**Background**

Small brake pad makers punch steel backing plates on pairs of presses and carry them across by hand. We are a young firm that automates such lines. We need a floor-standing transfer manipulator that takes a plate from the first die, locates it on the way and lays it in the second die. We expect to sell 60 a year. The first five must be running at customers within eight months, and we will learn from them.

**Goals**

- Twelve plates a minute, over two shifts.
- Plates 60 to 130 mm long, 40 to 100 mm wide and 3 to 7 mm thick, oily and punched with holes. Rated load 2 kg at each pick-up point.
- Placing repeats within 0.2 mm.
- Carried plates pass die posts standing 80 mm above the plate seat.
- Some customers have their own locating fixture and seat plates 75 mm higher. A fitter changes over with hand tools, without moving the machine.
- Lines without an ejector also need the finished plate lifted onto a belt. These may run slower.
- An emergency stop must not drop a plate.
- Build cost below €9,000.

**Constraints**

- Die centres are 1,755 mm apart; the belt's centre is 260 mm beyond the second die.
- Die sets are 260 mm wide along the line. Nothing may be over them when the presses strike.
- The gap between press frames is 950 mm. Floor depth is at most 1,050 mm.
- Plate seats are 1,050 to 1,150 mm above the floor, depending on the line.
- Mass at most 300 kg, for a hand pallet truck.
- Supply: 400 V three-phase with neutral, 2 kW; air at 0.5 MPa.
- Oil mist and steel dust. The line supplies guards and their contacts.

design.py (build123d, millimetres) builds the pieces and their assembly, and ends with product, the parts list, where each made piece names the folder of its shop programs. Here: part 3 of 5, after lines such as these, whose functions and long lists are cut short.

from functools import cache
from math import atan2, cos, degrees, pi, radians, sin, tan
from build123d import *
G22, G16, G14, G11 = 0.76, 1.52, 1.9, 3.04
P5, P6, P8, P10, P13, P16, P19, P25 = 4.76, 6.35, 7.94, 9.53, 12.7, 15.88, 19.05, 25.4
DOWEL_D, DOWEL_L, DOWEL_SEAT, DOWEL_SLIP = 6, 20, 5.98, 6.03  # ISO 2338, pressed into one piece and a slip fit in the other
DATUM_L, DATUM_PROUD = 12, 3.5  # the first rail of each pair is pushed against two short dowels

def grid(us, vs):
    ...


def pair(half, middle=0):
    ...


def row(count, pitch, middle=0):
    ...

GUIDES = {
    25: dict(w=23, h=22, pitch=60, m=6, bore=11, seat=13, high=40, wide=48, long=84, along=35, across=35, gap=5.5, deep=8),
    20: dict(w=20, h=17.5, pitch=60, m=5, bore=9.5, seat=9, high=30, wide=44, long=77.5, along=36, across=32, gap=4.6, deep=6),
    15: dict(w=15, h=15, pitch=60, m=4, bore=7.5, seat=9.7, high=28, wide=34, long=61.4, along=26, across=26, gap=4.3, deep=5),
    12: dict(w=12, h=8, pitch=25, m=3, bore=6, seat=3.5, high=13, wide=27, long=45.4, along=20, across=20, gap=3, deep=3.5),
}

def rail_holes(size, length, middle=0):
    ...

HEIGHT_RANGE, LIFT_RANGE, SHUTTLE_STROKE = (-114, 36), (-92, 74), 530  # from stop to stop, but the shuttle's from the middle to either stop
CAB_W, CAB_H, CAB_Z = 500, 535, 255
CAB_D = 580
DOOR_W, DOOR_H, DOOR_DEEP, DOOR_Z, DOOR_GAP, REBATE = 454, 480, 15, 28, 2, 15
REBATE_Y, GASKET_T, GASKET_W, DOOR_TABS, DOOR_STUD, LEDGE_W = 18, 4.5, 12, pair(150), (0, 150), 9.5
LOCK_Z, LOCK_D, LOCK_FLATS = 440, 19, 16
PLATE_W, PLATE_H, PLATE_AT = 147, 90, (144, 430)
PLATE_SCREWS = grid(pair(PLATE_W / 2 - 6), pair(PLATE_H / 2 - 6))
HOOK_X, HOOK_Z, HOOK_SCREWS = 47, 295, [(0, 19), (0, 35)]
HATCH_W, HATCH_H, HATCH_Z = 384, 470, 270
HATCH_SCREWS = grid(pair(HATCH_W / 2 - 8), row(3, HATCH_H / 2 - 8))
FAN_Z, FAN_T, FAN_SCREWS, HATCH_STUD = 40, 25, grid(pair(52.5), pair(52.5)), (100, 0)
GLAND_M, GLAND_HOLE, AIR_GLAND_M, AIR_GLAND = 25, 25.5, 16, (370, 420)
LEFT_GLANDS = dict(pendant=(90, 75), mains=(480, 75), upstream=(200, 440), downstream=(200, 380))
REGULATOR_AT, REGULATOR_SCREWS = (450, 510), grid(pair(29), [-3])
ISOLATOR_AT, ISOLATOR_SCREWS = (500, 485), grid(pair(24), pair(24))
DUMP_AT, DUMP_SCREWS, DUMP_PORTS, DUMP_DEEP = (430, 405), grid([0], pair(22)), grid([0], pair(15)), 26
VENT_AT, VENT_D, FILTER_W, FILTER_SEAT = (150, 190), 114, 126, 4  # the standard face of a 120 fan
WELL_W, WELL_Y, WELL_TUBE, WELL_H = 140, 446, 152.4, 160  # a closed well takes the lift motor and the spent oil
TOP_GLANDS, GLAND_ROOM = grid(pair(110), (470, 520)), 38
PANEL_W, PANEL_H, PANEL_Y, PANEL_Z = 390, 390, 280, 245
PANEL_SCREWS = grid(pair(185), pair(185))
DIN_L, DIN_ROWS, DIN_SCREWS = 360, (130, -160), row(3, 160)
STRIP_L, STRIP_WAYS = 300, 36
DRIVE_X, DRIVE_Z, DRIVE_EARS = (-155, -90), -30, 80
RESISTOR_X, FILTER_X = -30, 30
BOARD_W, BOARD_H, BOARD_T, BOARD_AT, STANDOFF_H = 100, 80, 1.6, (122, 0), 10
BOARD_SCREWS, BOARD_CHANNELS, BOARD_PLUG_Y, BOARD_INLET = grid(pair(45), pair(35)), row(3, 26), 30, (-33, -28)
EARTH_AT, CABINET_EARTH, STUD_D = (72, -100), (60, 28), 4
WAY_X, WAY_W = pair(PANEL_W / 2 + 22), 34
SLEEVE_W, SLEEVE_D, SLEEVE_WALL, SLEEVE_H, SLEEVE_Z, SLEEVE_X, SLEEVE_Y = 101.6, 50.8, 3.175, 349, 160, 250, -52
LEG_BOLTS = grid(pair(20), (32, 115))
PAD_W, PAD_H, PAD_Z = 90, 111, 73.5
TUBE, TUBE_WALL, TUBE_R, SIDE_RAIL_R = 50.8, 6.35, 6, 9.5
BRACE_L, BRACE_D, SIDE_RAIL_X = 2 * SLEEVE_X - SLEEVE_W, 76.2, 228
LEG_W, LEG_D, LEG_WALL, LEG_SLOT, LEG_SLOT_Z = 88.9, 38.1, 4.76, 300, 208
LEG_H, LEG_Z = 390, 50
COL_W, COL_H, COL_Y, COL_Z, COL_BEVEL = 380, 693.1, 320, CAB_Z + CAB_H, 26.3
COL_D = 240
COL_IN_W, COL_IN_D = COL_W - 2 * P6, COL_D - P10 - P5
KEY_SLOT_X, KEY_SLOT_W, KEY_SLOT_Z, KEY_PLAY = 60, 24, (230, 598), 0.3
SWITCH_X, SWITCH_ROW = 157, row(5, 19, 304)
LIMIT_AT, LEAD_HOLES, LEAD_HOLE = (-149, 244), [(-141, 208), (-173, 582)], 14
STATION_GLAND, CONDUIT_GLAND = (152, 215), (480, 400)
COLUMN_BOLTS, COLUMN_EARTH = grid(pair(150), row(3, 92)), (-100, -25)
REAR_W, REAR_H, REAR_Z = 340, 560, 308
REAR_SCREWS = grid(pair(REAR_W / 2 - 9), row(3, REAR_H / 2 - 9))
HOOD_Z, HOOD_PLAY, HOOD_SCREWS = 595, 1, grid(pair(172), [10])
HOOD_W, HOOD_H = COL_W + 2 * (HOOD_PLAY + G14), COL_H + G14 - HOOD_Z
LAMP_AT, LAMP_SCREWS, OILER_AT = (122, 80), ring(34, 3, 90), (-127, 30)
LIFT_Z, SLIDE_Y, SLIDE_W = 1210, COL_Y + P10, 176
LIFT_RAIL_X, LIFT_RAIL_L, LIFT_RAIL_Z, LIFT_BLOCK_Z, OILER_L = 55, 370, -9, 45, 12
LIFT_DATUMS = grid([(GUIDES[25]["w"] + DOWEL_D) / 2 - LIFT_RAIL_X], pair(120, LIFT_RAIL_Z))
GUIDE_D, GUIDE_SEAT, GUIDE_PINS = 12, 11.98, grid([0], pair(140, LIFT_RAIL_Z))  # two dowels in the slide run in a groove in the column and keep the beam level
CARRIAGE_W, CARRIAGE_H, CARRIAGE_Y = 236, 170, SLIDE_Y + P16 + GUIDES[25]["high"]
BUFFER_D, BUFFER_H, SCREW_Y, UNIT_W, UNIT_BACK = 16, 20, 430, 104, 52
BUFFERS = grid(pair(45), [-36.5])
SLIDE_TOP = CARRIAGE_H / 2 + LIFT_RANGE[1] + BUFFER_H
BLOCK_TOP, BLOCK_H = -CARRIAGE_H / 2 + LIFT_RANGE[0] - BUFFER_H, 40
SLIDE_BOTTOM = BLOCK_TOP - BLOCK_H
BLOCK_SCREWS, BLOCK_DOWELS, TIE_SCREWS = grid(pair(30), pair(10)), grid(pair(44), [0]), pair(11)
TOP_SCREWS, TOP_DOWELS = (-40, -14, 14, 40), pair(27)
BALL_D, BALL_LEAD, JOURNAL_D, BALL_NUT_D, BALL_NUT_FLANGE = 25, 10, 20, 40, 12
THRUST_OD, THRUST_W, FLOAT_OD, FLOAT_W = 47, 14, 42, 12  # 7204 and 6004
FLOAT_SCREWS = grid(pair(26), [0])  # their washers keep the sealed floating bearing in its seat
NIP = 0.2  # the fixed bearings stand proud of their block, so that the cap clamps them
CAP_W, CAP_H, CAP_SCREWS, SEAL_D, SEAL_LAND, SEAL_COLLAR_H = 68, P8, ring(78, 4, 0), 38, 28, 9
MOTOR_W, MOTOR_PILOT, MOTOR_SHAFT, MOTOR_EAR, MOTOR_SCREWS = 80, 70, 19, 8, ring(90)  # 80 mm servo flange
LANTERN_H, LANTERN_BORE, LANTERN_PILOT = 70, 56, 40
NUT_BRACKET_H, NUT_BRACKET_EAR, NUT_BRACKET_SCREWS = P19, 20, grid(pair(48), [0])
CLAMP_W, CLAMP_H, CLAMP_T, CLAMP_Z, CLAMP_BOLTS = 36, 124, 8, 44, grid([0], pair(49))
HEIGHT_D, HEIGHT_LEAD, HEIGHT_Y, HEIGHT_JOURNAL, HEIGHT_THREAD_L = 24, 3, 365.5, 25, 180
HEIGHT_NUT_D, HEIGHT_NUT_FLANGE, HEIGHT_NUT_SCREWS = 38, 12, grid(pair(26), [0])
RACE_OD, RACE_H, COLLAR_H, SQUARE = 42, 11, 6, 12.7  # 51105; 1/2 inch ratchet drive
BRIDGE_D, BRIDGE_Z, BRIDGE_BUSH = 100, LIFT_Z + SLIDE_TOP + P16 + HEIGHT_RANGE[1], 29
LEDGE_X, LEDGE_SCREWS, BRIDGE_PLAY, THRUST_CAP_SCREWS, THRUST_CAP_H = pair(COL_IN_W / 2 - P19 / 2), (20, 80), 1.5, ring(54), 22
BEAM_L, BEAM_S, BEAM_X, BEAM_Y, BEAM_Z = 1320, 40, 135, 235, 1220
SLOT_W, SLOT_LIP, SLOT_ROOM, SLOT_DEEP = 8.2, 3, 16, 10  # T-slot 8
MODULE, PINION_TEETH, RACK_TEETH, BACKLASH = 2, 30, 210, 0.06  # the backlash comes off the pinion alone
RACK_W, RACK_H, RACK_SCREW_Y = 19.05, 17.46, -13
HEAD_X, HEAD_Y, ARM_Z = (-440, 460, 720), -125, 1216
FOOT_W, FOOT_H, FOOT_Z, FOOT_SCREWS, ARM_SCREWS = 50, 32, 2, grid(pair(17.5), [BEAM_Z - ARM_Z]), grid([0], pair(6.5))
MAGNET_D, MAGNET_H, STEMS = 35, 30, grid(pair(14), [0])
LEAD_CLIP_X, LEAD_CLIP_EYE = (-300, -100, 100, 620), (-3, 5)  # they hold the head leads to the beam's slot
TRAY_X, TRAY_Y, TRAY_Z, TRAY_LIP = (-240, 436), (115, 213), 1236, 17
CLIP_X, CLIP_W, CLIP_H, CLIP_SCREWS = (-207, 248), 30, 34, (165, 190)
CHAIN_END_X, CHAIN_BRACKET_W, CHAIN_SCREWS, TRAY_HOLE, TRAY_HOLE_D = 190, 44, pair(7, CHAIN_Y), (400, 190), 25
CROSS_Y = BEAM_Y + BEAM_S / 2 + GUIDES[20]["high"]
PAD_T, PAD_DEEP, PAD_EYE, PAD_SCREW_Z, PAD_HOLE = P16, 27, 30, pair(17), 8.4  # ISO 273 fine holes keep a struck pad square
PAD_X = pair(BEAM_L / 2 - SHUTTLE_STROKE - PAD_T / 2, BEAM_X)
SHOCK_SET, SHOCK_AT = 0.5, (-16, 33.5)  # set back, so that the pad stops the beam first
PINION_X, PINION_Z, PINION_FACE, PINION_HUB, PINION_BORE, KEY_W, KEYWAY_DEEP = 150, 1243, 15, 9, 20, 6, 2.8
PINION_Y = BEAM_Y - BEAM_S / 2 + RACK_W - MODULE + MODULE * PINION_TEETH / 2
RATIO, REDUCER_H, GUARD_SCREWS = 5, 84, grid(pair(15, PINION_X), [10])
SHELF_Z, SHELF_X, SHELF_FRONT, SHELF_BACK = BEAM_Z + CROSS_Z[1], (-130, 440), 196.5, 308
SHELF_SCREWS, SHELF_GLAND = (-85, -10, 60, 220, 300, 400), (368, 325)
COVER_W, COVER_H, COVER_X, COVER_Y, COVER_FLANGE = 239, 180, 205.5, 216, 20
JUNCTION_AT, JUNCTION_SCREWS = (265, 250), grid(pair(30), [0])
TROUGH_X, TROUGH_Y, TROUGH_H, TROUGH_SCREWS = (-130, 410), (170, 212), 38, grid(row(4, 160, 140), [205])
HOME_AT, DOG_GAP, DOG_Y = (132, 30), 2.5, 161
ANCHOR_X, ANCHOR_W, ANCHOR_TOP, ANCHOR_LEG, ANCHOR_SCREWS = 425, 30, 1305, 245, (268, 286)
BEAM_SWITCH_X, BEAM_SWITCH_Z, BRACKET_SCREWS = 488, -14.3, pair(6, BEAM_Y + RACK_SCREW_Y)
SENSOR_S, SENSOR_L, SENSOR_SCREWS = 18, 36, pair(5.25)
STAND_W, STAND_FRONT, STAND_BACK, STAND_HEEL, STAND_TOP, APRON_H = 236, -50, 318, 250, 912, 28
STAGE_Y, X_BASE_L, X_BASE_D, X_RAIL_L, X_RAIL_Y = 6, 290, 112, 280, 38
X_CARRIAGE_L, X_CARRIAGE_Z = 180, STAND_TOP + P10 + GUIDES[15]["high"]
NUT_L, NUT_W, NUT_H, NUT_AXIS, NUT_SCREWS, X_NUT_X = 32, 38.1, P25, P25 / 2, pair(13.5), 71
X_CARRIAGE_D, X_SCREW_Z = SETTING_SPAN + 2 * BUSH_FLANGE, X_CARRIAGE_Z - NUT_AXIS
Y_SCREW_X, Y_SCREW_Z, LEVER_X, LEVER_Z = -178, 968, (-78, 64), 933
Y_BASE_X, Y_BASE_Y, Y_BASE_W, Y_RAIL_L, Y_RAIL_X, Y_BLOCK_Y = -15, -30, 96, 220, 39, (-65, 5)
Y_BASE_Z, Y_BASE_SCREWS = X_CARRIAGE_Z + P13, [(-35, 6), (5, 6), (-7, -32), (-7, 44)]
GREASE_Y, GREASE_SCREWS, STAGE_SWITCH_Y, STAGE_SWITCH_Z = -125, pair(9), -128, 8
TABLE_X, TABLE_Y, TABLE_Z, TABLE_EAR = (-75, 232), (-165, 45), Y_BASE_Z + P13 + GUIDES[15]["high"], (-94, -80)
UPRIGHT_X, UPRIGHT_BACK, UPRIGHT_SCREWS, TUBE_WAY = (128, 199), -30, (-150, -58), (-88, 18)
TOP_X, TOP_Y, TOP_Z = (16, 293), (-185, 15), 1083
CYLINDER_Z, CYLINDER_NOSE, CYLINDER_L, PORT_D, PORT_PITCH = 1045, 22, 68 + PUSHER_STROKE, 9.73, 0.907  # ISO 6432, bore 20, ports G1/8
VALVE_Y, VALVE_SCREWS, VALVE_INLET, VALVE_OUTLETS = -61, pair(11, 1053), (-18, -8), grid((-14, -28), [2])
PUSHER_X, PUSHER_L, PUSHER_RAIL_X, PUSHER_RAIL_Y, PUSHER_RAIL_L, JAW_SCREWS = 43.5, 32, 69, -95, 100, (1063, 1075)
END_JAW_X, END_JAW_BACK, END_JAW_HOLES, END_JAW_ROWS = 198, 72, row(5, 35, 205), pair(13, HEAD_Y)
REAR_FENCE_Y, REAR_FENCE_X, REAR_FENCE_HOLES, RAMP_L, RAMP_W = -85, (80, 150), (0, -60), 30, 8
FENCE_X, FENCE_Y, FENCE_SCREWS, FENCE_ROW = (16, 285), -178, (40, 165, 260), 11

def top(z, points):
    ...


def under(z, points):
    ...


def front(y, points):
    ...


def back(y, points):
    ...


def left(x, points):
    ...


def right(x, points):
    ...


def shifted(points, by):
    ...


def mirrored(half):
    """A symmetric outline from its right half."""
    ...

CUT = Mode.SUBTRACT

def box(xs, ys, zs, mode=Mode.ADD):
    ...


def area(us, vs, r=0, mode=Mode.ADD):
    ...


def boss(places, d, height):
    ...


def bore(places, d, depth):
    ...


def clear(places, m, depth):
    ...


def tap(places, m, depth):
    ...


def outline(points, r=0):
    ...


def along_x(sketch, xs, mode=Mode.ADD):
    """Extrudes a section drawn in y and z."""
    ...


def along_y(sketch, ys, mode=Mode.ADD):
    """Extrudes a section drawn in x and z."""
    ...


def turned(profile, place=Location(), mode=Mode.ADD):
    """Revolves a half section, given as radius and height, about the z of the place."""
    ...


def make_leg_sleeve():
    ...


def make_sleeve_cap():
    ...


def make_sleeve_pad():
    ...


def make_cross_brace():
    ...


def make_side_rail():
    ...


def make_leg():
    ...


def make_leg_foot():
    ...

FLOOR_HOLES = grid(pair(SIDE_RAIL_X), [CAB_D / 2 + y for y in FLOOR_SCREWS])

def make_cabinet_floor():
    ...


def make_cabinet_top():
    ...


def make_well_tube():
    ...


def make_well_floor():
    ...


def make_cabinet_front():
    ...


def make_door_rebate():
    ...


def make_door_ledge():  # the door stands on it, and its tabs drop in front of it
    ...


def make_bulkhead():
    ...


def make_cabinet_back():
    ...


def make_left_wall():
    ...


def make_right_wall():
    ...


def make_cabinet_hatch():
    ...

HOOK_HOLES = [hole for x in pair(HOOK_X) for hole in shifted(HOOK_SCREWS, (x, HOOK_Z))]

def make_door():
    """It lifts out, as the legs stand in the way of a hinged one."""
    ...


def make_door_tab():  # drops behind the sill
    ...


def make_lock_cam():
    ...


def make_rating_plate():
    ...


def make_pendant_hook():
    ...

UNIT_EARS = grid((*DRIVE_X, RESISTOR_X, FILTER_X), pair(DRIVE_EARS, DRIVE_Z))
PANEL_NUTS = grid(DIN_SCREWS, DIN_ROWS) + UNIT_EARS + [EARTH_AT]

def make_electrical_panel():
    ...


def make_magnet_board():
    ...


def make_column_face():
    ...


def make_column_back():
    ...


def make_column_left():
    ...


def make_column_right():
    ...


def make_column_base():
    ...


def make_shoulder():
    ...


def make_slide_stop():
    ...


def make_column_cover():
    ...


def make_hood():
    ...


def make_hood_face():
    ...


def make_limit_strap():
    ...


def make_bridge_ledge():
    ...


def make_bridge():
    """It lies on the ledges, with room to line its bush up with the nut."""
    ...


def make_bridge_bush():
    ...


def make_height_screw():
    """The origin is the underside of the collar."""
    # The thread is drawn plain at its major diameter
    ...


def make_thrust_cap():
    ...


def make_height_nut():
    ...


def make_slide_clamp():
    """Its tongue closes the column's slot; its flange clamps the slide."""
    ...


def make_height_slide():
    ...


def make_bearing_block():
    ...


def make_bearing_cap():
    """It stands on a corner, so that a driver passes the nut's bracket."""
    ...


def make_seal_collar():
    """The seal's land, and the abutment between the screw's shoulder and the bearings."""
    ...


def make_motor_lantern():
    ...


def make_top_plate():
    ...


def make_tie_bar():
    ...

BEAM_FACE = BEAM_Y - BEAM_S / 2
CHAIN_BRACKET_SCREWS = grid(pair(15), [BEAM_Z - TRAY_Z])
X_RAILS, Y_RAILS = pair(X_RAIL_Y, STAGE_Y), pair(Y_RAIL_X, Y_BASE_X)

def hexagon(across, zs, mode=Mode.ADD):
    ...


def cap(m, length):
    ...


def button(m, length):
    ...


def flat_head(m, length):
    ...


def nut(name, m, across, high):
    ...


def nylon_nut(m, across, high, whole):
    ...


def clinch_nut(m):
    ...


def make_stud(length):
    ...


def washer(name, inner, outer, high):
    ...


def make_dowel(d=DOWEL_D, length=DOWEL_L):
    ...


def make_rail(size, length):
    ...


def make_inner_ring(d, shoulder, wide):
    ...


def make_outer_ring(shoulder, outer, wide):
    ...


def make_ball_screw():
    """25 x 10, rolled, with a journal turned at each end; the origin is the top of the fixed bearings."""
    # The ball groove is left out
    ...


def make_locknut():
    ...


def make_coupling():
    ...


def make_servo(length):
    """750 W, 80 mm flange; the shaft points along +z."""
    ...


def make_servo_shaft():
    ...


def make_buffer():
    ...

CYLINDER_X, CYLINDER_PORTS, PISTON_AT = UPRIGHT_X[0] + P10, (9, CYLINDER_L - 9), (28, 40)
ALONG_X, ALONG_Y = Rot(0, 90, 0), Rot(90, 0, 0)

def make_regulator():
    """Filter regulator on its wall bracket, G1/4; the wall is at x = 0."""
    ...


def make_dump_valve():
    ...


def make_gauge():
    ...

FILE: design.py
def make_wheel_pivot():
    with BuildPart() as part:
        turned([(0, 61), (5.5, 61), (5, 62.5), (0, 63.5)], Pos(29, 0, 0))
    return part.part


def make_clamp_lever():
    """M6, with a brass tip; the origin is the tip, and the handle points to -y."""
    with BuildPart() as part:
        turned([(0, 0), (2.4, 0), (3, 0.6), (3, 32), (5, 32), (5, 34), (7, 35), (6.5, 50), (0, 50)])
        along_x(outline([(0, 36), (0, 48), (-33, 56), (-39, 55), (-39, 50), (-33, 49)], 1.5), pair(3.8))
    return part.part


def make_thumb_screw():
    with BuildPart() as part:
        turned([(0, -14), (3, -14), (3, 0), (6, 0), (6, 3), (4, 5), (4, 10), (6, 11), (6, 16), (0, 16)])
    return part.part


def make_grease_block():
    with BuildPart() as part:
        box(pair(11.5), pair(14), (0, 20))
        holes = top(20, grid([0], GREASE_SCREWS))
        clear(holes, 4, 20)
        bore(holes, 8, 5)
    return part.part


def make_levelling_foot():
    with BuildPart() as part:
        turned([(0, 0), (40, 0), (40, 5), (16, 12), (8, 12), (8, 72), (0, 72)])
        hexagon(19, (12, 20))
        with BuildSketch():
            with Locations((0, 42)):
                SlotOverall(48, 30, rotation=90)
        extrude(amount=5)
        bore(top(5, [(0, 52)]), 13, 5)  # for an M12 floor anchor
    return part.part


def make_gland(m):
    r, way = m / 2, m / 2 - 3.25
    with BuildPart() as part:
        turned([(way, -15), (r, -15), (r, 8), (r + 2.5, 8), (r + 2.5, 18), (r - 1.5, 24), (way, 24)])
        hexagon(m + 4, (0, 5))
        bore(top(5, [(0, 0)]), 2 * way, 5)
    return part.part


def make_grommet(hole, wall):
    r = hole / 2
    with BuildPart() as part:
        turned([(r - 2, -wall - 1.5), (r + 0.3, -wall - 1.5), (r + 1, -wall), (r, -wall), (r, 0), (r + 2.5, 0), (r + 2.5, 1.5), (r - 2, 1.5)])
    return part.part


def make_edge_trim():
    with BuildPart() as part:
        for ys, lip in (((-1.2, 0), 2.5), ((0, G11), 0), ((G11, G11 + 1.2), 0.8)):
            with BuildSketch(Plane.XZ.offset(-ys[0])):
                area(pair(WAY_W / 2 + lip), pair(PANEL_H / 2 + lip), 10 + lip)
                area(pair(WAY_W / 2 - 1.5), pair(PANEL_H / 2 - 1.5), 8.5, CUT)
            extrude(amount=ys[0] - ys[1])
    return part.part


def make_door_gasket():  # the door's flanges sink a third into it
    xs, zs = pair(DOOR_W / 2 + 1.5), (0, DOOR_H + 2)
    with BuildPart() as part:
        with BuildSketch(Plane.XZ):
            area(xs, zs)
            area(pair(xs[1] - GASKET_W), (GASKET_W, zs[1] - GASKET_W), mode=CUT)
        extrude(amount=GASKET_T)
    return part.part


def make_cable_tie():  # round the arm and the lead under it
    loop = outline(mirrored([(1.5, -P25 / 2 - 5.8), (P19 / 2, -P25 / 2), (P19 / 2, P25 / 2)]))
    with BuildPart() as part:
        along_y(offset(loop, 1, mode=Mode.PRIVATE), pair(1.8))
        along_y(loop, pair(1.8), CUT)
        box((-P19 / 2, 5 - P19 / 2), pair(2.8), (P25 / 2, P25 / 2 + 4))
    return part.part


def make_lead_clip():  # takes a quarter turn in the T-slot
    wide, eye = SLOT_W - 0.4, right(SLOT_W / 2, [LEAD_CLIP_EYE])
    with BuildPart() as part:
        box(pair(wide / 2), pair(6), (-SLOT_LIP - 2.5, -SLOT_LIP))
        boss(under(0, [(0, 0)]), wide, SLOT_LIP)
        along_x(outline([(-7, 0), (6, 0), (6, 2), (1, 2), (1, 8), (-7, 8)]), pair(wide / 2))
        bore(eye, 4.6, SLOT_W)
        box(pair(wide), pair(1.8, LEAD_CLIP_EYE[0]), (LEAD_CLIP_EYE[1], 8), CUT)
    return part.part


def make_lock():
    """Quarter-turn cam lock; the door's face is z = 0."""
    r, neck = LOCK_D / 2, -REBATE_Y - G14
    with BuildPart() as part:
        turned([(0, neck), (r, neck), (r, 0), (13.5, 0), (13.5, 1.5), (11, 4), (7.5, 4), (7.5, 1), (4, 1), (4, 3), (0, 3)])
        for side in (-1, 1):
            box((side * LOCK_FLATS / 2, side * LOCK_D), pair(LOCK_D), (neck, 0), CUT)
        box(pair(4), pair(4), (neck - G11 + 0.2, neck))
        box(pair(3), pair(0.6), (1, 3), CUT)
        tap(under(neck - G11, [(0, 0)]), 5, 12)
    return part.part


def make_oil_cup():
    with BuildPart() as part:
        turned([(2, -8), (4, -8), (4, 0), (9, 0), (9, 5), (10.5, 6), (10.5, 32), (8, 34), (8, 37), (0, 37), (0, 4), (2, 4)])
    return part.part


LAMP_HINGE = 53


def make_lamp_base():
    with BuildPart() as part:
        turned([(4, 2), (10.5, 2), (10.5, 0), (23, 0), (23, 7), (12, 7), (12, 26), (0, 26), (0, 20), (4, 20)])
        along_y(outline([(-17, 14), (17, 14), (19, LAMP_HINGE), (-19, LAMP_HINGE)]), pair(9))
        turned([(0, -12), (17, -12), (20, -9), (20, 9), (17, 12), (0, 12)], Pos(0, 0, LAMP_HINGE) * ALONG_Y)
        turned([(0, 0), (11, 0), (11, 27), (12, 27), (12, 30), (11, 30), (11, 40), (9, 40), (9, 58), (17, 58), (23, 80), (26, 114), (0, 114)], Pos(0, 0, LAMP_HINGE - 2) * Rot(0, -90, 0))
        tap(under(0, LAMP_SCREWS), 4, 7)
    return part.part


def make_lamp_lens():
    axis = Pos(0, 0, LAMP_HINGE - 2) * Rot(0, -90, 0)
    with BuildPart() as part:
        turned([(0, 114), (25.5, 114), (22.5, 193), (19, 197), (0, 197)], axis)
        for z in row(7, 10, 153):
            r = 25.5 - 3 * (z - 114) / 79
            turned([(r - 0.7, z), (r + 0.5, z - 1.5), (r + 0.5, z + 1.5)], axis, CUT)  # grooves
    return part.part


def make_lamp_pivot():
    with BuildPart() as part:
        turned([(0, 12), (5.5, 12), (5, 14), (0, 15)], Pos(0, 0, LAMP_HINGE) * ALONG_Y)
    return part.part


# Pendant: the origin is the middle of the screen, on the back
PENDANT_D, PENDANT_Z, HANGER_D, HANGER_Y = 62, 467, 6, -12
HANGER_Z = CAB_Z + DOOR_Z + HOOK_Z + G11 + HANGER_D / 2 - PENDANT_Z
BUTTON_X, BUTTON_Z, BEZEL, SCREEN = (89, 114), 84, (102, -81, 72), (77, 43)

def make_pendant_case():
    with BuildPart() as part:
        with BuildSketch(Plane.XZ) as face:
            Polygon(*mirrored([(119, -91), (131, 20), (131, 110), (84, 110), (74, 99)]), align=None)
            fillet(face.vertices().filter_by(lambda v: abs(v.X) > 100), 18)
            fillet(face.vertices().filter_by(lambda v: abs(v.X) < 85 and v.Y > 90), 6)
        extrude(amount=PENDANT_D)
        fillet(part.faces().sort_by(Axis.Y)[0].edges(), 5)
        along_x(outline([(0, 92), (0, 112), (8 - PENDANT_D, 112), (8 - PENDANT_D, 110)]), pair(140), CUT)
        box(pair(BEZEL[0]), (-PENDANT_D, 2 - PENDANT_D), BEZEL[1:], CUT)
        box(pair(66), (-PENDANT_D, 1 - PENDANT_D), pair(6, BUTTON_Z - 3), CUT)
        turned([(0, -2), (13, -2), (13, 6), (10, 20), (0, 20)], Pos(BUTTON_X[0], -32, -91) * Rot(180, 0, 0))  # cord gland
    return part.part


def make_pendant_bezel():
    with BuildPart() as part:
        box(pair(BEZEL[0]), (-2 - PENDANT_D, 2 - PENDANT_D), BEZEL[1:])
        chamfer(part.faces().sort_by(Axis.Y)[0].edges(), 1.5)
        box(pair(SCREEN[0]), (-2 - PENDANT_D, -PENDANT_D), pair(SCREEN[1]), CUT)
    return part.part


def make_pendant_screen():
    with BuildPart() as part:
        box(pair(SCREEN[0]), (-1 - PENDANT_D, -PENDANT_D), pair(SCREEN[1]))
    return part.part


def make_pendant_strip():
    with BuildPart() as part:
        box(pair(66), (-PENDANT_D, 1 - PENDANT_D), pair(6, BUTTON_Z - 3))
    return part.part


def make_push_button():
    with BuildPart() as part:
        turned([(0, 0), (9, 0), (9, 4), (7, 4), (7, 7), (0, 8)])
    return part.part


def make_stop_button():
    with BuildPart() as part:
        turned([(0, 3), (7, 3), (7, 14), (12, 15), (12, 21), (8, 24), (0, 24)])
    return part.part


def make_stop_collar():
    with BuildPart() as part:
        turned([(0, 0), (14, 0), (14, 3), (0, 3)])
    return part.part


def make_selector():
    with BuildPart() as part:
        turned([(0, 0), (13, 0), (13, 5), (10, 8), (0, 8)])
        box(pair(2.5), pair(10), (8, 18))
    return part.part


def make_pendant_hanger():
    with BuildPart() as part:
        with BuildLine(Plane.XZ.offset(-HANGER_Y)) as path:
            FilletPolyline((-86, 88), (-58, HANGER_Z), (58, HANGER_Z), (86, 88), radius=6)
        with BuildSketch(Plane(path.line @ 0, z_dir=path.line % 0)):
            Circle(HANGER_D / 2)
        sweep()
        add(make_pendant_case(), mode=CUT)
    return part.part


def make_pendant_strap():
    with BuildPart() as part:
        turned([(0, -58), (7, -56), (13, -38), (15, -10), (14, 20), (10, 48), (6, 56), (0, 58)], Pos(-157, -32, -26) * Rot(0, -5, 0))
        along_y(outline([(-125, 36), (-125, 43), (-162, 41), (-174, 20), (-169, 14), (-158, 24), (-157, 33)]), pair(10, -32))
        along_y(outline([(-115, -72), (-150, -79), (-197, -74), (-197, -82), (-148, -88), (-115, -79)]), pair(10, -32))
        add(make_pendant_case(), mode=CUT)
    return part.part


# Electrics
def make_proximity_switch():
    """Square type; it senses at z = 0 and is screwed on at y = 0."""
    with BuildPart() as part:
        with BuildSketch():
            area(pair(SENSOR_S / 2), (-SENSOR_S, 0), 1)
        extrude(amount=SENSOR_L)
        clear(back(0, grid(SENSOR_SCREWS, [SENSOR_L - 6])), 3, SENSOR_S)
    return part.part


def make_barrel_switch(m, length, seat):
    """It senses at z = 0; the locknut bears at the seat."""
    with BuildPart() as part:
        boss(top(0, [(0, 0)]), m, length)
        hexagon(1.45 * m, (seat, seat + 4))
    return part.part


def make_din_rail():  # EN 60715, 35 x 7.5
    with BuildPart() as part:
        along_x(outline([(0, -13.5), (0, 13.5), (-6.5, 13.5), (-6.5, 17.5), (-7.5, 17.5), (-7.5, 12.5), (-1, 12.5), (-1, -12.5), (-7.5, -12.5), (-7.5, -17.5),
                         (-6.5, -17.5), (-6.5, -13.5)]), pair(DIN_L / 2))
        clear(back(0, grid(DIN_SCREWS, [0])), 4, 1)
    return part.part


def make_din_unit(wide, high, deep, poles):
    """Switchgear that clips on the rail, with a row of terminals above and below."""
    with BuildPart() as part:
        box(pair(wide / 2), (12 - deep, -4), pair(high / 2))
        box(pair(wide / 2), (-deep, -8), pair(0.3 * high))
        box(pair(wide), (-7.5, -6.5), pair(17.5), CUT)
        box(pair(wide), (-6.5, 0), pair(16.9), CUT)
        bore(front(12 - deep, grid(row(poles, wide / poles), pair(0.4 * high))), min(5, 0.6 * wide / poles), 4)
    return part.part


def make_panel_unit(wide, high, deep, fins=0):
    with BuildPart() as part:
        box(pair(wide / 2), (-deep, 0), pair(high / 2))
        box(pair(wide / 2), (-2, 0), pair(DRIVE_EARS + 6))
        for y in row(fins, 12, -0.35 * deep):
            box((-wide / 2, 12 - wide / 2), pair(4, y), pair(high / 2), CUT)
        if fins:
            box((-18, -4), (-deep - 12, -deep), (-60, 30))  # power and motor terminals
            box((6, 20), (-deep - 10, -deep), (-50, 40))  # encoder and control sockets
        clear(back(0, grid([0], pair(DRIVE_EARS))), 4, 2)
    return part.part


def make_standoff():
    with BuildPart() as part:
        hexagon(5.5, (0, STANDOFF_H))
        boss(under(0, [(0, 0)]), 3, 5)
        tap(top(STANDOFF_H, [(0, 0)]), 3, 7)
    return part.part


def make_fan():
    with BuildPart() as part:
        with BuildSketch(Plane.XZ):
            RectangleRounded(120, 120, 6)
            Circle(57, mode=CUT)
            Circle(22)
            with PolarLocations(39, 4):
                Rectangle(40, 4)
        extrude(amount=FAN_T)
        with Locations(*front(-FAN_T / 2, [(0, 0)])), PolarLocations(37, 7):
            Box(34, 24, 1.5, rotation=(35, 0, 0))
        clear(back(0, FAN_SCREWS), 4, FAN_T)
    return part.part


def make_vent_filter():  # a mat behind louvres
    with BuildPart() as part:
        with BuildSketch():
            RectangleRounded(FILTER_W, FILTER_W, 6)
        extrude(amount=12)
        for v in row(9, 12):
            box(pair(45), pair(4, v), (FILTER_SEAT, 12), CUT)
        clear(top(12, FAN_SCREWS), 4, 12)
        bore(top(12, FAN_SCREWS), 9, 12 - FILTER_SEAT)
    return part.part


def make_isolator():
    with BuildPart() as part:
        box((-8, 0), pair(30), pair(30))
        box((-62, -8), pair(20), pair(34))
        boss(right(0, [(0, 0)]), 6, G14 + 6)
        tap(right(0, ISOLATOR_SCREWS), 4, 8)
    return part.part


def make_isolator_handle():
    with BuildPart() as part:
        with BuildSketch(Plane.YZ):
            RectangleRounded(64, 64, 5)
        extrude(amount=4)
        boss(right(4, [(0, 0)]), 50, 14)
        box((18, 42), pair(6), pair(22))
        bore(left(0, [(0, 0)]), 6.2, 8)
        clear(right(4, ISOLATOR_SCREWS), 4, 4)
    return part.part


def make_junction_box():
    with BuildPart() as part:
        box(pair(36), pair(15), (0, 4))
        box(pair(24), pair(15), (4, 20))
        boss(top(20, grid(row(3, 15), pair(7))), 9, 6)
        clear(top(4, JUNCTION_SCREWS), 4, 4)
    return part.part


# Where the pieces stand
def on(places, *more):
    """Each of the further places, on each of the first."""
    places = [places] if isinstance(places, Location) else places
    return [a * b for a in places for group in more for b in group]


def guide(origin, along, up):
    return Plane(origin, x_dir=along, z_dir=up).location


def rail_screws(places, size, length):
    return on(places, top(GUIDES[size]["seat"], grid(rail_holes(size, length), [0])))


X, Y, Z, HALF_TURN = (1, 0, 0), (0, 1, 0), (0, 0, 1), Rot(0, 0, 180)
SLEEVES = [Pos(x, y, SLEEVE_Z) * Rot(0, 0, turn) for y, turn in ((SLEEVE_Y, 0), (CAB_D - SLEEVE_Y, 180)) for x in pair(SLEEVE_X)]
LEGS = on(SLEEVES, [Pos(0, SLEEVE_D / 2 - SLEEVE_WALL, LEG_Z - SLEEVE_Z) * HALF_TURN])
FEET = on(LEGS, [Pos(0, LEG_D / 2 + 2, -P13)])
LEG_WASHERS = on(SLEEVES, front(SLEEVE_D / 2 - SLEEVE_WALL - LEG_WALL, LEG_BOLTS))
CABINET = Pos(0, 0, CAB_Z)
DOOR, HATCH, PANEL = Pos(0, 0, CAB_Z + DOOR_Z), Pos(0, CAB_D, CAB_Z + HATCH_Z), Pos(0, PANEL_Y, CAB_Z + PANEL_Z)
HOOKS, RATING = on(DOOR, top(HOOK_Z, grid(pair(HOOK_X), [0]))), DOOR * Pos(PLATE_AT[0], 0, PLATE_AT[1])
REGULATOR, ISOLATOR = Pos(-CAB_W / 2, REGULATOR_AT[0], CAB_Z + REGULATOR_AT[1]), Pos(CAB_W / 2, ISOLATOR_AT[0], CAB_Z + ISOLATOR_AT[1])
PENDANT = Pos(0, 0, PENDANT_Z)
WELL, DUMP_VALVE = Pos(0, WELL_Y, COL_Z - P10 - WELL_H), CABINET * Pos(G14 - CAB_W / 2, *DUMP_AT)
SIDE_FILTERS = [CABINET * guide((side * CAB_W / 2, *VENT_AT), Y, (side, 0, 0)) for side in (-1, 1)]
FAN_FILTER = HATCH * back(G14, [(0, FAN_Z)])[0]
BOARD = PANEL * front(-STANDOFF_H, [BOARD_AT])[0]
COLUMN, HOOD, BRIDGE = Pos(0, COL_Y, COL_Z), Pos(0, COL_Y, COL_Z + HOOD_Z), Pos(0, SLIDE_Y, BRIDGE_Z)
BULKHEAD, COLUMN_BASE = CABINET * Pos(0, PANEL_Y + G14, 0), Pos(0, SLIDE_Y + COL_IN_D / 2, COL_Z)
REAR, LAMP, STRAP = Pos(0, COL_Y + COL_D, COL_Z + REAR_Z), HOOD * Pos(*LAMP_AT, HOOD_H), COLUMN * Pos(-SWITCH_X, 0, SWITCH_ROW[0])
SPINDLE, HEIGHT_NUT = Pos(0, HEIGHT_Y, BRIDGE_Z + P16), Pos(0, HEIGHT_Y, LIFT_Z + SLIDE_TOP)
SLIDE, CARRIAGE, NUT_BRACKET = Pos(0, SLIDE_Y, LIFT_Z), Pos(0, CARRIAGE_Y, LIFT_Z), Pos(0, SCREW_Y, LIFT_Z)
FIXED_END, FREE_END, TIE = Pos(0, SCREW_Y, LIFT_Z + BLOCK_TOP), Pos(0, SCREW_Y, LIFT_Z + SLIDE_TOP), Pos(0, SCREW_Y + UNIT_BACK, LIFT_Z)
FIXED_RINGS = FIXED_END * Pos(0, 0, NIP)
LANTERN, BALL_NUT = FIXED_END * Pos(0, 0, -BLOCK_H - LANTERN_H), NUT_BRACKET * Pos(0, 0, -NUT_BRACKET_H / 2)
CLAMPS = [Pos(x, COL_Y, LIFT_Z + CLAMP_Z) for x in pair(KEY_SLOT_X)]
LIFT_RAILS = [guide((x, SLIDE_Y + P16, LIFT_Z + LIFT_RAIL_Z), Z, Y) for x in pair(LIFT_RAIL_X)]
CROSS, SHELF, COVER = Pos(0, CROSS_Y, BEAM_Z), Pos(0, 0, SHELF_Z), Pos(COVER_X, COVER_Y, SHELF_Z + P10)
REDUCER, ANCHOR = Pos(PINION_X, PINION_Y, SHELF_Z + P10), Pos(ANCHOR_X, 0, SHELF_Z + P10)
SHOCKS = on(CROSS, left(PAD_X[0] - PAD_T / 2 + SHOCK_SET, [SHOCK_AT]), right(PAD_X[1] + PAD_T / 2 - SHOCK_SET, [SHOCK_AT]))
SHUTTLE_MOTOR = REDUCER * Pos(0, 0, REDUCER_H) * Rot(180, 0, 0)
PINION_TURN = Rot(0, 0, -90 - degrees((PINION_X - BEAM_X) / (MODULE * PINION_TEETH / 2)))
BEAM, RACK, TRAY = Pos(BEAM_X, BEAM_Y, BEAM_Z), Pos(BEAM_X, BEAM_FACE, BEAM_Z + BEAM_S / 2), Pos(0, 0, TRAY_Z)
BEAM_RAIL = guide((BEAM_X, BEAM_Y + BEAM_S / 2, BEAM_Z), X, Y)
CLIPS, CHAIN_BRACKET = top(TRAY_Z, grid(CLIP_X, [BEAM_FACE])), Pos(CHAIN_END_X, BEAM_FACE, TRAY_Z)
ARM_FEET, HEADS = top(ARM_Z, grid(HEAD_X, [BEAM_FACE])), top(ARM_Z - P25 / 2, grid(HEAD_X, [HEAD_Y]))
SLOT_SCREWS = sorted([*CLIP_X, *[CHAIN_END_X + x for x, _ in CHAIN_BRACKET_SCREWS], *[head + x for head in HEAD_X for x, _ in FOOT_SCREWS]])
HEAD_STEMS = on(HEADS, top(0, STEMS))
X_BASE, X_CARRIAGE, Y_BASE, TABLE, NEST = [Pos(0, 0, z) for z in (STAND_TOP, X_CARRIAGE_Z, Y_BASE_Z, TABLE_Z, TOP_Z)]
X_RAIL_AT = [guide((0, y, STAND_TOP + P10), X, Z) for y in X_RAILS]
Y_RAIL_AT = [guide((x, Y_BASE_Y, Y_BASE_Z + P13), Y, Z) for x in Y_RAILS]
X_SCREW, Y_SCREW = guide((X_NUT_X, STAGE_Y, X_SCREW_Z), Z, X), guide((Y_SCREW_X, STAGE_Y, Y_SCREW_Z), Z, (0, -1, 0))
BUSH_SEATS = under(X_CARRIAGE_D / 2, [(0, 0)]) + top(-X_CARRIAGE_D / 2, [(0, 0)])
KNOB, WHEEL = X_SCREW * Pos(0, 0, X_CARRIAGE_D / 2 + P13 + 2.3), Y_SCREW * Pos(0, 0, X_CARRIAGE_D / 2 + P13 + 9)
HANDLE_TURN = Rot(0, 0, -128)
CYLINDER, PUSHER = Pos(CYLINDER_X, HEAD_Y, CYLINDER_Z), Pos(PUSHER_X, HEAD_Y, CYLINDER_Z)
PUSHER_RAIL = guide((PUSHER_RAIL_X, PUSHER_RAIL_Y, TOP_Z), X, (0, 0, -1))
VALVE, FENCE = Pos(UPRIGHT_X[0], VALVE_Y, sum(VALVE_SCREWS) / 2), Pos(0, FENCE_Y, TOP_Z + P8)
FENCE_FACE = FENCE * Pos(0, 0, FENCE_ROW)
LIMIT_SWITCH = Pos(LIMIT_AT[0] + SENSOR_L - 6, COL_Y - G11, COL_Z + LIMIT_AT[1]) * Rot(0, -90, 0)
HOME_SWITCH = Pos(HOME_AT[0], TROUGH_Y[0], SHELF_Z + HOME_AT[1] - SENSOR_L + 6)
BEAM_SWITCH = Pos(BEAM_SWITCH_X, BEAM_Y + RACK_SCREW_Y, ANCHOR_TOP + BEAM_SWITCH_Z - SENSOR_L + 6) * Rot(0, 0, 90)
STAGE_SWITCH = Pos(Y_BASE_X + Y_BASE_W / 2 + P16, STAGE_SWITCH_Y, Y_BASE_Z + STAGE_SWITCH_Z + SENSOR_L - 6) * Rot(0, 0, 90) * Rot(0, 180, 0)
SWITCH_SCREWS = front(-SENSOR_S, grid(SENSOR_SCREWS, [SENSOR_L - 6]))
# Glands, each with the thickness of its wall
WALL_GLANDS = on(CABINET, left(-CAB_W / 2, LEFT_GLANDS.values()))
COLUMN_GLANDS = on(COLUMN, front(0, [STATION_GLAND])) + on(Pos(0, 0, COL_Z), right(COL_W / 2, [CONDUIT_GLAND]))
ROOF_GLANDS = top(COL_Z, TOP_GLANDS)
GLANDS = list(zip(WALL_GLANDS + COLUMN_GLANDS + ROOF_GLANDS, [G14] * len(WALL_GLANDS) + [P10, P6] + [P10] * len(ROOF_GLANDS)))
SHELF_GLAND_AT, AIR_GLAND_AT = SHELF * under(0, [SHELF_GLAND])[0], CABINET * left(-CAB_W / 2, [AIR_GLAND])[0]
EARTHS = on(PANEL, front(0, [EARTH_AT])) + on(CABINET, front(PANEL_Y + G14, [CABINET_EARTH])) + on(COLUMN_BASE, top(P13, [COLUMN_EARTH]))
STUDS = on(DOOR, back(0, [DOOR_STUD])) + on(HATCH, front(G14, [HATCH_STUD]))
SLOT_WASHERS = on(NEST, top(P8 + P6, grid([END_JAW_HOLES[3]], END_JAW_ROWS) + [(REAR_FENCE_X[0], REAR_FENCE_HOLES[0])]))
# Switchgear on the upper rail, from the left: width, height, depth and poles
SWITCHGEAR = {"Main breaker": (54, 85, 72, 3), "Control breaker": (36, 85, 72, 2), "Contactor": (45, 78, 88, 4), "Safety relay": (22.5, 100, 112, 4),
              "Power supply": (40, 120, 112, 4), "Controller": (110, 90, 78, 14)}
RAIL_ROW = ["Main breaker", "Control breaker", "Contactor", "Contactor", "Safety relay", "Power supply", "Controller"]
RAIL_X = [-DIN_L / 2 + 1 + sum(SWITCHGEAR[n][0] + 1 for n in RAIL_ROW[:k]) + SWITCHGEAR[name][0] / 2 for k, name in enumerate(RAIL_ROW)]

COPIES = {}  # name: [(place, body, label)]


def copies(name, piece, places, body="frame"):
    places = [places] if isinstance(places, Location) else places
    bodies = body if isinstance(body, list) else [body] * len(places)
    COPIES.setdefault(name, []).extend((place, b, piece.label) for place, b in zip(places, bodies))
    return [piece.moved(place) for place in places]


def switchgear(name):
    return copies(name, make_din_unit(*SWITCHGEAR[name]), on(PANEL, top(DIN_ROWS[0], [(x, 0) for n, x in zip(RAIL_ROW, RAIL_X) if n == name])))


GIVE, PLUNGERS = [f"head {k}" for k in (1, 2, 3)], ["left plunger", "right plunger"]
STEM_BODIES = [body for body in GIVE for _ in STEMS]

if __name__ == "__main__":
    assembly = Compound(children=[
        *copies("Leg sleeve", make_leg_sleeve(), SLEEVES),  # Leg sleeve
        *copies("Sleeve cap", make_sleeve_cap(), on(SLEEVES, [Pos(0, 0, SLEEVE_H)])),  # Sleeve cap
        *copies("Sleeve pad", make_sleeve_pad(), on(SLEEVES, [Pos(0, SLEEVE_D / 2, PAD_Z)])),  # Sleeve pad
        *copies("Cross brace", make_cross_brace(), top(CAB_Z - TUBE / 2, grid([0], pair(CAB_D / 2 - SLEEVE_Y + SLEEVE_D / 2 - BRACE_D / 2, CAB_D / 2)))),  # Cross brace
        *copies("Side rail", make_side_rail(), top(CAB_Z - TUBE / 2, grid(pair(SIDE_RAIL_X), [CAB_D / 2]))),  # Side rail
        *copies("Leg", make_leg(), LEGS),  # Leg
        *copies("Leg foot", make_leg_foot(), FEET),  # Leg foot
        *copies("Leg washer", washer("ISO7089 M10", 10.5, 20, 2), LEG_WASHERS),  # Leg washer
        *copies("Leg bolt", cap(10, 20), on(LEG_WASHERS, [Pos(0, 0, 2)])),  # Leg bolt
        *copies("Levelling foot", make_levelling_foot(), on(FEET, [Pos(0, 0, P13 - LEG_Z)])),  # Levelling foot
        *copies("Foot nut", nut("ISO4032 M16", 16, 24, 14.8), on(FEET, under(0, [(0, 0)]))),  # Foot nut
        *copies("Cabinet floor", make_cabinet_floor(), CABINET),  # Cabinet floor
        *copies("Cabinet top", make_cabinet_top(), Pos(0, 0, COL_Z - P10)),  # Cabinet top
        *copies("Well tube", make_well_tube(), WELL),  # Well tube
        *copies("Well floor", make_well_floor(), WELL * Pos(0, 0, -P6)),  # Well floor
        *copies("Drain screw", cap(8, 8), on(WELL, under(-P6, [(0, 0)]))),  # Drain screw
        *copies("Cabinet front", make_cabinet_front(), CABINET),  # Cabinet front
        *copies("Cabinet back", make_cabinet_back(), CABINET * Pos(0, CAB_D - G11, 0)),  # Cabinet back
        *copies("Left wall", make_left_wall(), CABINET * Pos(-CAB_W / 2, 0, 0)),  # Left wall
        *copies("Right wall", make_right_wall(), CABINET * Pos(CAB_W / 2, 0, 0)),  # Right wall
        *copies("Door rebate", make_door_rebate(), CABINET * Pos(0, REBATE_Y, 0)),  # Door rebate
        *copies("Door ledge", make_door_ledge(), DOOR * Pos(0, REBATE_Y, -G11)),  # Door ledge
        *copies("Door gasket", make_door_gasket(), DOOR * Pos(0, REBATE_Y, 0)),  # Door gasket
        *copies("Bulkhead", make_bulkhead(), BULKHEAD),  # Bulkhead
        *copies("Bulkhead clinch nut", clinch_nut(5), on(BULKHEAD, back(G11, shifted(PANEL_SCREWS, (0, PANEL_Z))))),  # Bulkhead clinch nut
        *copies("Earth clinch nut", clinch_nut(4), on(BULKHEAD, back(G11, [CABINET_EARTH]))),  # Earth clinch nut
        *copies("Edge trim", make_edge_trim(), on(BULKHEAD, top(PANEL_Z, grid(WAY_X, [0])))),  # Edge trim
        *copies("Hatch clinch nut", clinch_nut(5), on(HATCH, front(-G11, HATCH_SCREWS))),  # Hatch clinch nut
        *copies("Floor clinch nut", clinch_nut(6), top(CAB_Z + G11, FLOOR_HOLES)),  # Floor clinch nut
        *copies("Floor screw", cap(6, 60), under(CAB_Z - TUBE, FLOOR_HOLES)),  # Floor screw
        *copies("Vent filter", make_vent_filter(), [*SIDE_FILTERS, FAN_FILTER]),  # Vent filter
        *copies("Vent clinch nut", clinch_nut(4), on(SIDE_FILTERS, under(-G14, FAN_SCREWS))),  # Vent clinch nut
        *copies("Vent screw", button(4, 10), on(SIDE_FILTERS, top(FILTER_SEAT, FAN_SCREWS))),  # Vent screw
        *copies("Cabinet hatch", make_cabinet_hatch(), HATCH),  # Cabinet hatch
        *copies("Hatch screw", button(5, 8), on(HATCH, back(G14, HATCH_SCREWS))),  # Hatch screw
        *copies("Fan", make_fan(), HATCH * Pos(0, 0, FAN_Z)),  # Fan
        *copies("Fan screw", button(4, 40), on(FAN_FILTER, top(FILTER_SEAT, FAN_SCREWS))),  # Fan screw
        *copies("Fan nut", nylon_nut(4, 7, 3.2, 5), on(HATCH, front(-FAN_T, shifted(FAN_SCREWS, (0, FAN_Z))))),  # Fan nut
        *copies("Door", make_door(), DOOR),  # Door
        *copies("Door tab", make_door_tab(), on(DOOR, top(0, grid(DOOR_TABS, [G14 + 0.2])))),  # Door tab
        *copies("Plate clinch nut", clinch_nut(3), on(DOOR, back(G14, shifted(PLATE_SCREWS, PLATE_AT)))),  # Plate clinch nut
        *copies("Hook clinch nut", clinch_nut(4), on(DOOR, back(G14, HOOK_HOLES))),  # Hook clinch nut
        *copies("Earth stud", make_stud(10), STUDS),  # Earth stud
        *copies("Stud washer", washer("", 4.3, 8, 0.8), on(STUDS, [Pos(0, 0, G14)])),  # Stud washer
        *copies("Earth nut", nut("ISO4032 M4", 4, 7, 3.2), on(STUDS, [Pos(0, 0, G14 + 0.8)])),  # Earth nut
        *copies("Lock", make_lock(), on(DOOR, front(0, [(0, LOCK_Z)]))),  # Lock
        *copies("Lock nut", nut("", LOCK_D, 23, 4), on(DOOR, back(G14, [(0, LOCK_Z)]))),  # Lock nut
        *copies("Lock cam", make_lock_cam(), DOOR * Pos(0, REBATE_Y + G14, LOCK_Z)),  # Lock cam
        *copies("Cam screw", button(5, 8), on(DOOR, back(REBATE_Y + G14 + G11, [(0, LOCK_Z)]))),  # Cam screw
        *copies("Rating plate", make_rating_plate(), RATING),  # Rating plate
        *copies("Plate screw", button(3, 6), on(RATING, front(-G22, PLATE_SCREWS))),  # Plate screw
        *copies("Pendant hook", make_pendant_hook(), HOOKS),  # Pendant hook
        *copies("Hook screw", button(4, 8), on(HOOKS, front(-G11, HOOK_SCREWS))),  # Hook screw
        *copies("Pendant case", make_pendant_case(), PENDANT, "pendant"),  # Pendant case
        *copies("Pendant bezel", make_pendant_bezel(), PENDANT, "pendant"),  # Pendant bezel
        *copies("Pendant screen", make_pendant_screen(), PENDANT, "pendant"),  # Pendant screen
        *copies("Pendant strip", make_pendant_strip(), PENDANT, "pendant"),  # Pendant strip
        *copies("Pendant hanger", make_pendant_hanger(), PENDANT, "pendant"),  # Pendant hanger
        *copies("Pendant strap", make_pendant_strap(), PENDANT, "pendant"),  # Pendant strap
        *copies("Stop collar", make_stop_collar(), on(PENDANT, front(-PENDANT_D, [(-BUTTON_X[1] + 2, BUTTON_Z + 3)])), "pendant"),  # Stop collar
        *copies("Emergency stop button", make_stop_button(), on(PENDANT, front(-PENDANT_D, [(-BUTTON_X[1] + 2, BUTTON_Z + 3)])), "pendant"),  # Emergency stop button
        *copies("Pause button", make_push_button(), on(PENDANT, front(-PENDANT_D, [(-BUTTON_X[0], BUTTON_Z)])), "pendant"),  # Pause button
        *copies("Start button", make_push_button(), on(PENDANT, front(-PENDANT_D, [(BUTTON_X[0], BUTTON_Z)])), "pendant"),  # Start button
        *copies("Mode selector", make_selector(), on(PENDANT, front(-PENDANT_D, [(BUTTON_X[1] - 2, BUTTON_Z + 3)])), "pendant"),  # Mode selector
        *copies("Electrical panel", make_electrical_panel(), PANEL),  # Electrical panel
        *copies("Panel clinch nut", clinch_nut(4), on(PANEL, back(G14, PANEL_NUTS))),  # Panel clinch nut
        *copies("Standoff clinch nut", clinch_nut(3), on(PANEL, back(G14, shifted(BOARD_SCREWS, BOARD_AT)))),  # Standoff clinch nut
        *copies("Panel screw", button(5, 8), on(PANEL, front(0, PANEL_SCREWS))),  # Panel screw
        *copies("DIN rail", make_din_rail(), on(PANEL, [Pos(0, 0, z) for z in DIN_ROWS])),  # DIN rail
        *copies("DIN rail screw", button(4, 6), on(PANEL, front(-1, grid(DIN_SCREWS, DIN_ROWS)))),  # DIN rail screw
        *switchgear("Main breaker"),  # Main breaker
        *switchgear("Control breaker"),  # Control breaker
        *switchgear("Contactor"),  # Contactor
        *switchgear("Safety relay"),  # Safety relay
        *switchgear("Power supply"),  # Power supply
        *switchgear("Controller"),  # Controller
        *copies("Terminal strip", make_din_unit(STRIP_L, 50, 48, STRIP_WAYS), PANEL * Pos(0, 0, DIN_ROWS[1])),  # Terminal strip
        *copies("Servo drive", make_panel_unit(55, 144, 165, 7), on(PANEL, top(DRIVE_Z, grid(DRIVE_X, [0])))),  # Servo drive
        *copies("Braking resistor", make_panel_unit(40, 144, 22), PANEL * Pos(RESISTOR_X, 0, DRIVE_Z)),  # Braking resistor
        *copies("Mains filter", make_panel_unit(55, 130, 48), PANEL * Pos(FILTER_X, 0, DRIVE_Z)),  # Mains filter
        *copies("Unit screw", button(4, 8), on(PANEL, front(-2, UNIT_EARS))),  # Unit screw
        *copies("Toothed washer", washer("", 4.3, 8, 0.8), EARTHS),  # Toothed washer
        *copies("Earth screw", button(4, 8), on(EARTHS, [Pos(0, 0, 0.8)])),  # Earth screw
        *copies("Board standoff", make_standoff(), on(PANEL, front(0, shifted(BOARD_SCREWS, BOARD_AT)))),  # Board standoff
        *copies("Magnet board", make_magnet_board(), BOARD),  # Magnet board
        *copies("Board screw", button(3, 6), on(BOARD, top(BOARD_T, BOARD_SCREWS))),  # Board screw
        *copies("Isolator", make_isolator(), ISOLATOR * Pos(-G14, 0, 0)),  # Isolator
        *copies("Isolator handle", make_isolator_handle(), ISOLATOR),  # Isolator handle
        *copies("Isolator screw", button(4, 12), on(ISOLATOR, right(4, ISOLATOR_SCREWS))),  # Isolator screw
        *copies("Filter regulator", make_regulator(), REGULATOR),  # Filter regulator
        *copies("Pressure gauge", make_gauge(), REGULATOR),  # Pressure gauge
        *copies("Regulator screw", cap(4, 8), on(REGULATOR, left(-2, REGULATOR_SCREWS))),  # Regulator screw
        *copies("Regulator nut", nut("ISO4032 M4", 4, 7, 3.2), on(REGULATOR, right(G14, REGULATOR_SCREWS))),  # Regulator nut
        *copies("Dump valve", make_dump_valve(), DUMP_VALVE),  # Dump valve
        *copies("Dump valve screw", button(4, 8), on(DUMP_VALVE, left(-G14, DUMP_SCREWS))),  # Dump valve screw
        *copies("Air tube gland", make_gland(AIR_GLAND_M), AIR_GLAND_AT),  # Air tube gland
        *copies("Air gland nut", nut("", AIR_GLAND_M, 22, 5), on(AIR_GLAND_AT, under(-G14, [(0, 0)]))),  # Air gland nut
        *copies("Cable gland", make_gland(GLAND_M), WALL_GLANDS),  # Cable gland
        *copies("Column gland", make_gland(GLAND_M), COLUMN_GLANDS),  # Column gland
        *copies("Roof gland", make_gland(GLAND_M), ROOF_GLANDS),  # Roof gland
        *copies("Gland nut", nut("", GLAND_M, 30, 5), [place * under(-wall, [(0, 0)])[0] for place, wall in GLANDS]),  # Gland nut
        *copies("Column face", make_column_face(), COLUMN),  # Column face
        *copies("Column back", make_column_back(), COLUMN * Pos(0, COL_D - P5, 0)),  # Column back
        *copies("Column left", make_column_left(), Pos(-COL_W / 2, SLIDE_Y, COL_Z)),  # Column left
        *copies("Column right", make_column_right(), Pos(COL_W / 2, SLIDE_Y, COL_Z)),  # Column right
        *copies("Column base", make_column_base(), COLUMN_BASE),  # Column base
        *copies("Bridge ledge", make_bridge_ledge(), on(BRIDGE, top(0, grid(LEDGE_X, [0])))),  # Bridge ledge
        *copies("Lead bushing", make_grommet(LEAD_HOLE, P10), on(COLUMN, front(0, LEAD_HOLES))),  # Lead bushing

        *copies("Shoulder", make_shoulder(), [Pos(0, SLIDE_Y + COL_IN_D / 2, COL_Z) * Rot(0, 0, turn) * Pos(COL_W / 2, 0, 0) for turn in (0, 180)]),  # Shoulder
        *copies("Slide stop", make_slide_stop(), SLIDE * Pos(0, 0, SLIDE_BOTTOM + HEIGHT_RANGE[0])),  # Slide stop
        *copies("Column washer", washer("ISO7089 M8", 8.4, 16, 1.6), on(COLUMN_BASE, top(P13, COLUMN_BOLTS))),  # Column washer
        *copies("Column bolt", cap(8, 25), on(COLUMN_BASE, top(P13 + 1.6, COLUMN_BOLTS))),  # Column bolt
        *copies("Column cover", make_column_cover(), REAR),  # Column cover
        *copies("Column cover screw", button(4, 8), on(REAR, back(G14, REAR_SCREWS))),  # Column cover screw
        *copies("Hood", make_hood(), HOOD),  # Hood
        *copies("Hood face", make_hood_face(), [HOOD, HOOD * Pos(0, COL_D + HOOD_PLAY, 0) * HALF_TURN]),  # Hood face
        *copies("Hood screw", button(5, 10), on(HOOD, front(-G14, HOOD_SCREWS))),  # Hood screw
        *copies("Lamp grommet", make_grommet(LEAD_HOLE, G14), LAMP),  # Lamp grommet
        *copies("Lamp base", make_lamp_base(), LAMP),  # Lamp base
        *copies("Lamp lens", make_lamp_lens(), LAMP),  # Lamp lens
        *copies("Lamp pivot", make_lamp_pivot(), LAMP),  # Lamp pivot
        *copies("Lamp screw", button(4, 8), on(LAMP, under(-G14, LAMP_SCREWS))),  # Lamp screw
        *copies("Oil cup", make_oil_cup(), on(HOOD, top(HOOD_H, [OILER_AT]))),  # Oil cup
        *copies("Oil cup nut", nut("ISO4035 M8", 8, 13, 4), on(HOOD, under(HOOD_H - G14, [OILER_AT]))),  # Oil cup nut
        *copies("Limit strap", make_limit_strap(), STRAP),  # Limit strap
        *copies("Strap screw", cap(5, 12), on(COLUMN, front(-G11, grid([-SWITCH_X], SWITCH_ROW[:2])))),  # Strap screw
        *copies("Lower limit switch", make_proximity_switch(), LIMIT_SWITCH),  # Lower limit switch
        *copies("Limit switch screw", cap(3, 22), on(LIMIT_SWITCH, SWITCH_SCREWS)),  # Limit switch screw
        *copies("Bridge", make_bridge(), BRIDGE),  # Bridge
        *copies("Bridge bush", make_bridge_bush(), SPINDLE * Pos(0, 0, 0.2 - P16)),  # Bridge bush
        *copies("Bridge washer", washer("ISO7089 M6", 6.4, 12, 1.6), on(BRIDGE, top(P16, grid(LEDGE_X, LEDGE_SCREWS)))),  # Bridge washer
        *copies("Bridge screw", cap(6, 30), on(BRIDGE, top(P16 + 1.6, grid(LEDGE_X, LEDGE_SCREWS)))),  # Bridge screw
        *copies("Thrust bearing housing washer", washer("", HEIGHT_JOURNAL + 1, RACE_OD, RACE_H / 2), SPINDLE),  # Thrust bearing housing washer
        *copies("Thrust bearing shaft washer", washer("", HEIGHT_JOURNAL, RACE_OD - 0.4, RACE_H / 2), SPINDLE * Pos(0, 0, RACE_H / 2), "height screw"),  # Thrust bearing shaft washer
        *copies("Height screw", make_height_screw(), SPINDLE * Pos(0, 0, RACE_H), "height screw"),  # Height screw
        *copies("Thrust cap", make_thrust_cap(), SPINDLE),  # Thrust cap
        *copies("Thrust cap screw", flat_head(4, 30), on(SPINDLE, top(THRUST_CAP_H, THRUST_CAP_SCREWS))),  # Thrust cap screw
        *copies("Height slide", make_height_slide(), SLIDE, "slide"),  # Height slide
        *copies("Guide dowel", make_dowel(GUIDE_D), on(SLIDE, front(P16, GUIDE_PINS)), "slide"),  # Guide dowel
        *copies("Lift rail dowel", make_dowel(DOWEL_D, DATUM_L), on(SLIDE, back(P16 + DATUM_PROUD - DATUM_L, LIFT_DATUMS)), "slide"),  # Lift rail dowel
        *copies("Slide clamp", make_slide_clamp(), CLAMPS, "slide"),  # Slide clamp
        *copies("Clamp bolt", cap(10, 30), on(CLAMPS, front(-CLAMP_T, CLAMP_BOLTS)), "slide"),  # Clamp bolt
        *copies("Height nut", make_height_nut(), HEIGHT_NUT, "slide"),  # Height nut
        *copies("Height nut screw", cap(6, 25), on(HEIGHT_NUT, under(-HEIGHT_NUT_FLANGE, HEIGHT_NUT_SCREWS)), "slide"),  # Height nut screw
        *copies("Lift rail", make_rail(25, LIFT_RAIL_L), LIFT_RAILS, "slide"),  # Lift rail
        *copies("Lift rail screw", cap(6, 20), rail_screws(LIFT_RAILS, 25, LIFT_RAIL_L), "slide"),  # Lift rail screw
        *copies("Bearing block", make_bearing_block(), FIXED_END, "slide"),  # Bearing block
        *copies("Bearing block dowel", make_dowel(), on(SLIDE, front(P16 + DOWEL_L / 2, shifted(BLOCK_DOWELS, (0, BLOCK_TOP - BLOCK_H / 2)))), "slide"),  # Bearing block dowel
        *copies("Bearing block screw", flat_head(8, 30), on(SLIDE, front(0, shifted(BLOCK_SCREWS, (0, BLOCK_TOP - BLOCK_H / 2)))), "slide"),  # Bearing block screw
        *copies("Fixed bearing outer ring", make_outer_ring(30, THRUST_OD, THRUST_W), on(FIXED_RINGS, [Pos(0, 0, -k * THRUST_W) for k in (1, 2)]), "slide"),  # Fixed bearing outer ring
        *copies("Fixed bearing inner ring", make_inner_ring(JOURNAL_D, 30, THRUST_W), on(FIXED_RINGS, [Pos(0, 0, -k * THRUST_W) for k in (1, 2)]), "lift rotor"),  # Fixed bearing inner ring
        *copies("Bearing cap", make_bearing_cap(), FIXED_RINGS, "slide"),  # Bearing cap
        *copies("Seal collar", make_seal_collar(), FIXED_RINGS, "lift rotor"),  # Seal collar
        *copies("Lip seal", washer("", SEAL_LAND + 0.1, SEAL_D, 7), FIXED_RINGS * Pos(0, 0, 0.5), "slide"),  # Lip seal
        *copies("Bearing cap screw", cap(4, 16), on(FIXED_RINGS, top(CAP_H, CAP_SCREWS)), "slide"),  # Bearing cap screw
        *copies("Motor lantern", make_motor_lantern(), LANTERN, "slide"),  # Motor lantern
        *copies("Lantern screw", cap(6, 50), on(FIXED_END, top(0, MOTOR_SCREWS)), "slide"),  # Lantern screw
        *copies("Lift servo", make_servo(140), LANTERN * Rot(0, 0, 90), "slide"),  # Lift servo
        *copies("Lift servo shaft", make_servo_shaft(), LANTERN, "lift rotor"),  # Lift servo shaft
        *copies("Lift servo screw", cap(6, 20), on(LANTERN, under(-MOTOR_EAR, MOTOR_SCREWS)), "slide"),  # Lift servo screw
        *copies("Coupling", make_coupling(), LANTERN * Pos(0, 0, 13), "lift rotor"),  # Coupling
        *copies("Ball screw", make_ball_screw(), FIXED_RINGS, "lift rotor"),  # Ball screw
        *copies("Locknut", make_locknut(), FIXED_RINGS * Pos(0, 0, -2 * THRUST_W), "lift rotor"),  # Locknut
        *copies("Top plate", make_top_plate(), FREE_END, "slide"),  # Top plate
        *copies("Top plate dowel", make_dowel(), on(SLIDE, top(SLIDE_TOP - DOWEL_L / 2, grid(TOP_DOWELS, [P16 / 2]))), "slide"),  # Top plate dowel
        *copies("Top plate screw", flat_head(6, 30), on(SLIDE, top(SLIDE_TOP + P16, grid(TOP_SCREWS, [P16 / 2]))), "slide"),  # Top plate screw
        *copies("Floating bearing outer ring", make_outer_ring(27, FLOAT_OD, FLOAT_W), FREE_END * Pos(0, 0, 0.5), "slide"),  # Floating bearing outer ring
        *copies("Floating bearing inner ring", make_inner_ring(JOURNAL_D, 27, FLOAT_W), FREE_END * Pos(0, 0, 0.5), "lift rotor"),  # Floating bearing inner ring
        *copies("Retaining washer", washer("ISO7089 M6", 6.4, 12, 1.6), on(FREE_END, under(0, FLOAT_SCREWS)), "slide"),  # Retaining washer
        *copies("Retaining screw", cap(6, 14), on(FREE_END, under(-1.6, FLOAT_SCREWS)), "slide"),  # Retaining screw
        *copies("Lift buffer", make_buffer(), on(FIXED_END, top(0, BUFFERS)) + on(FREE_END, under(0, BUFFERS)), "slide"),  # Lift buffer
        *copies("Tie bar", make_tie_bar(), TIE, "slide"),  # Tie bar
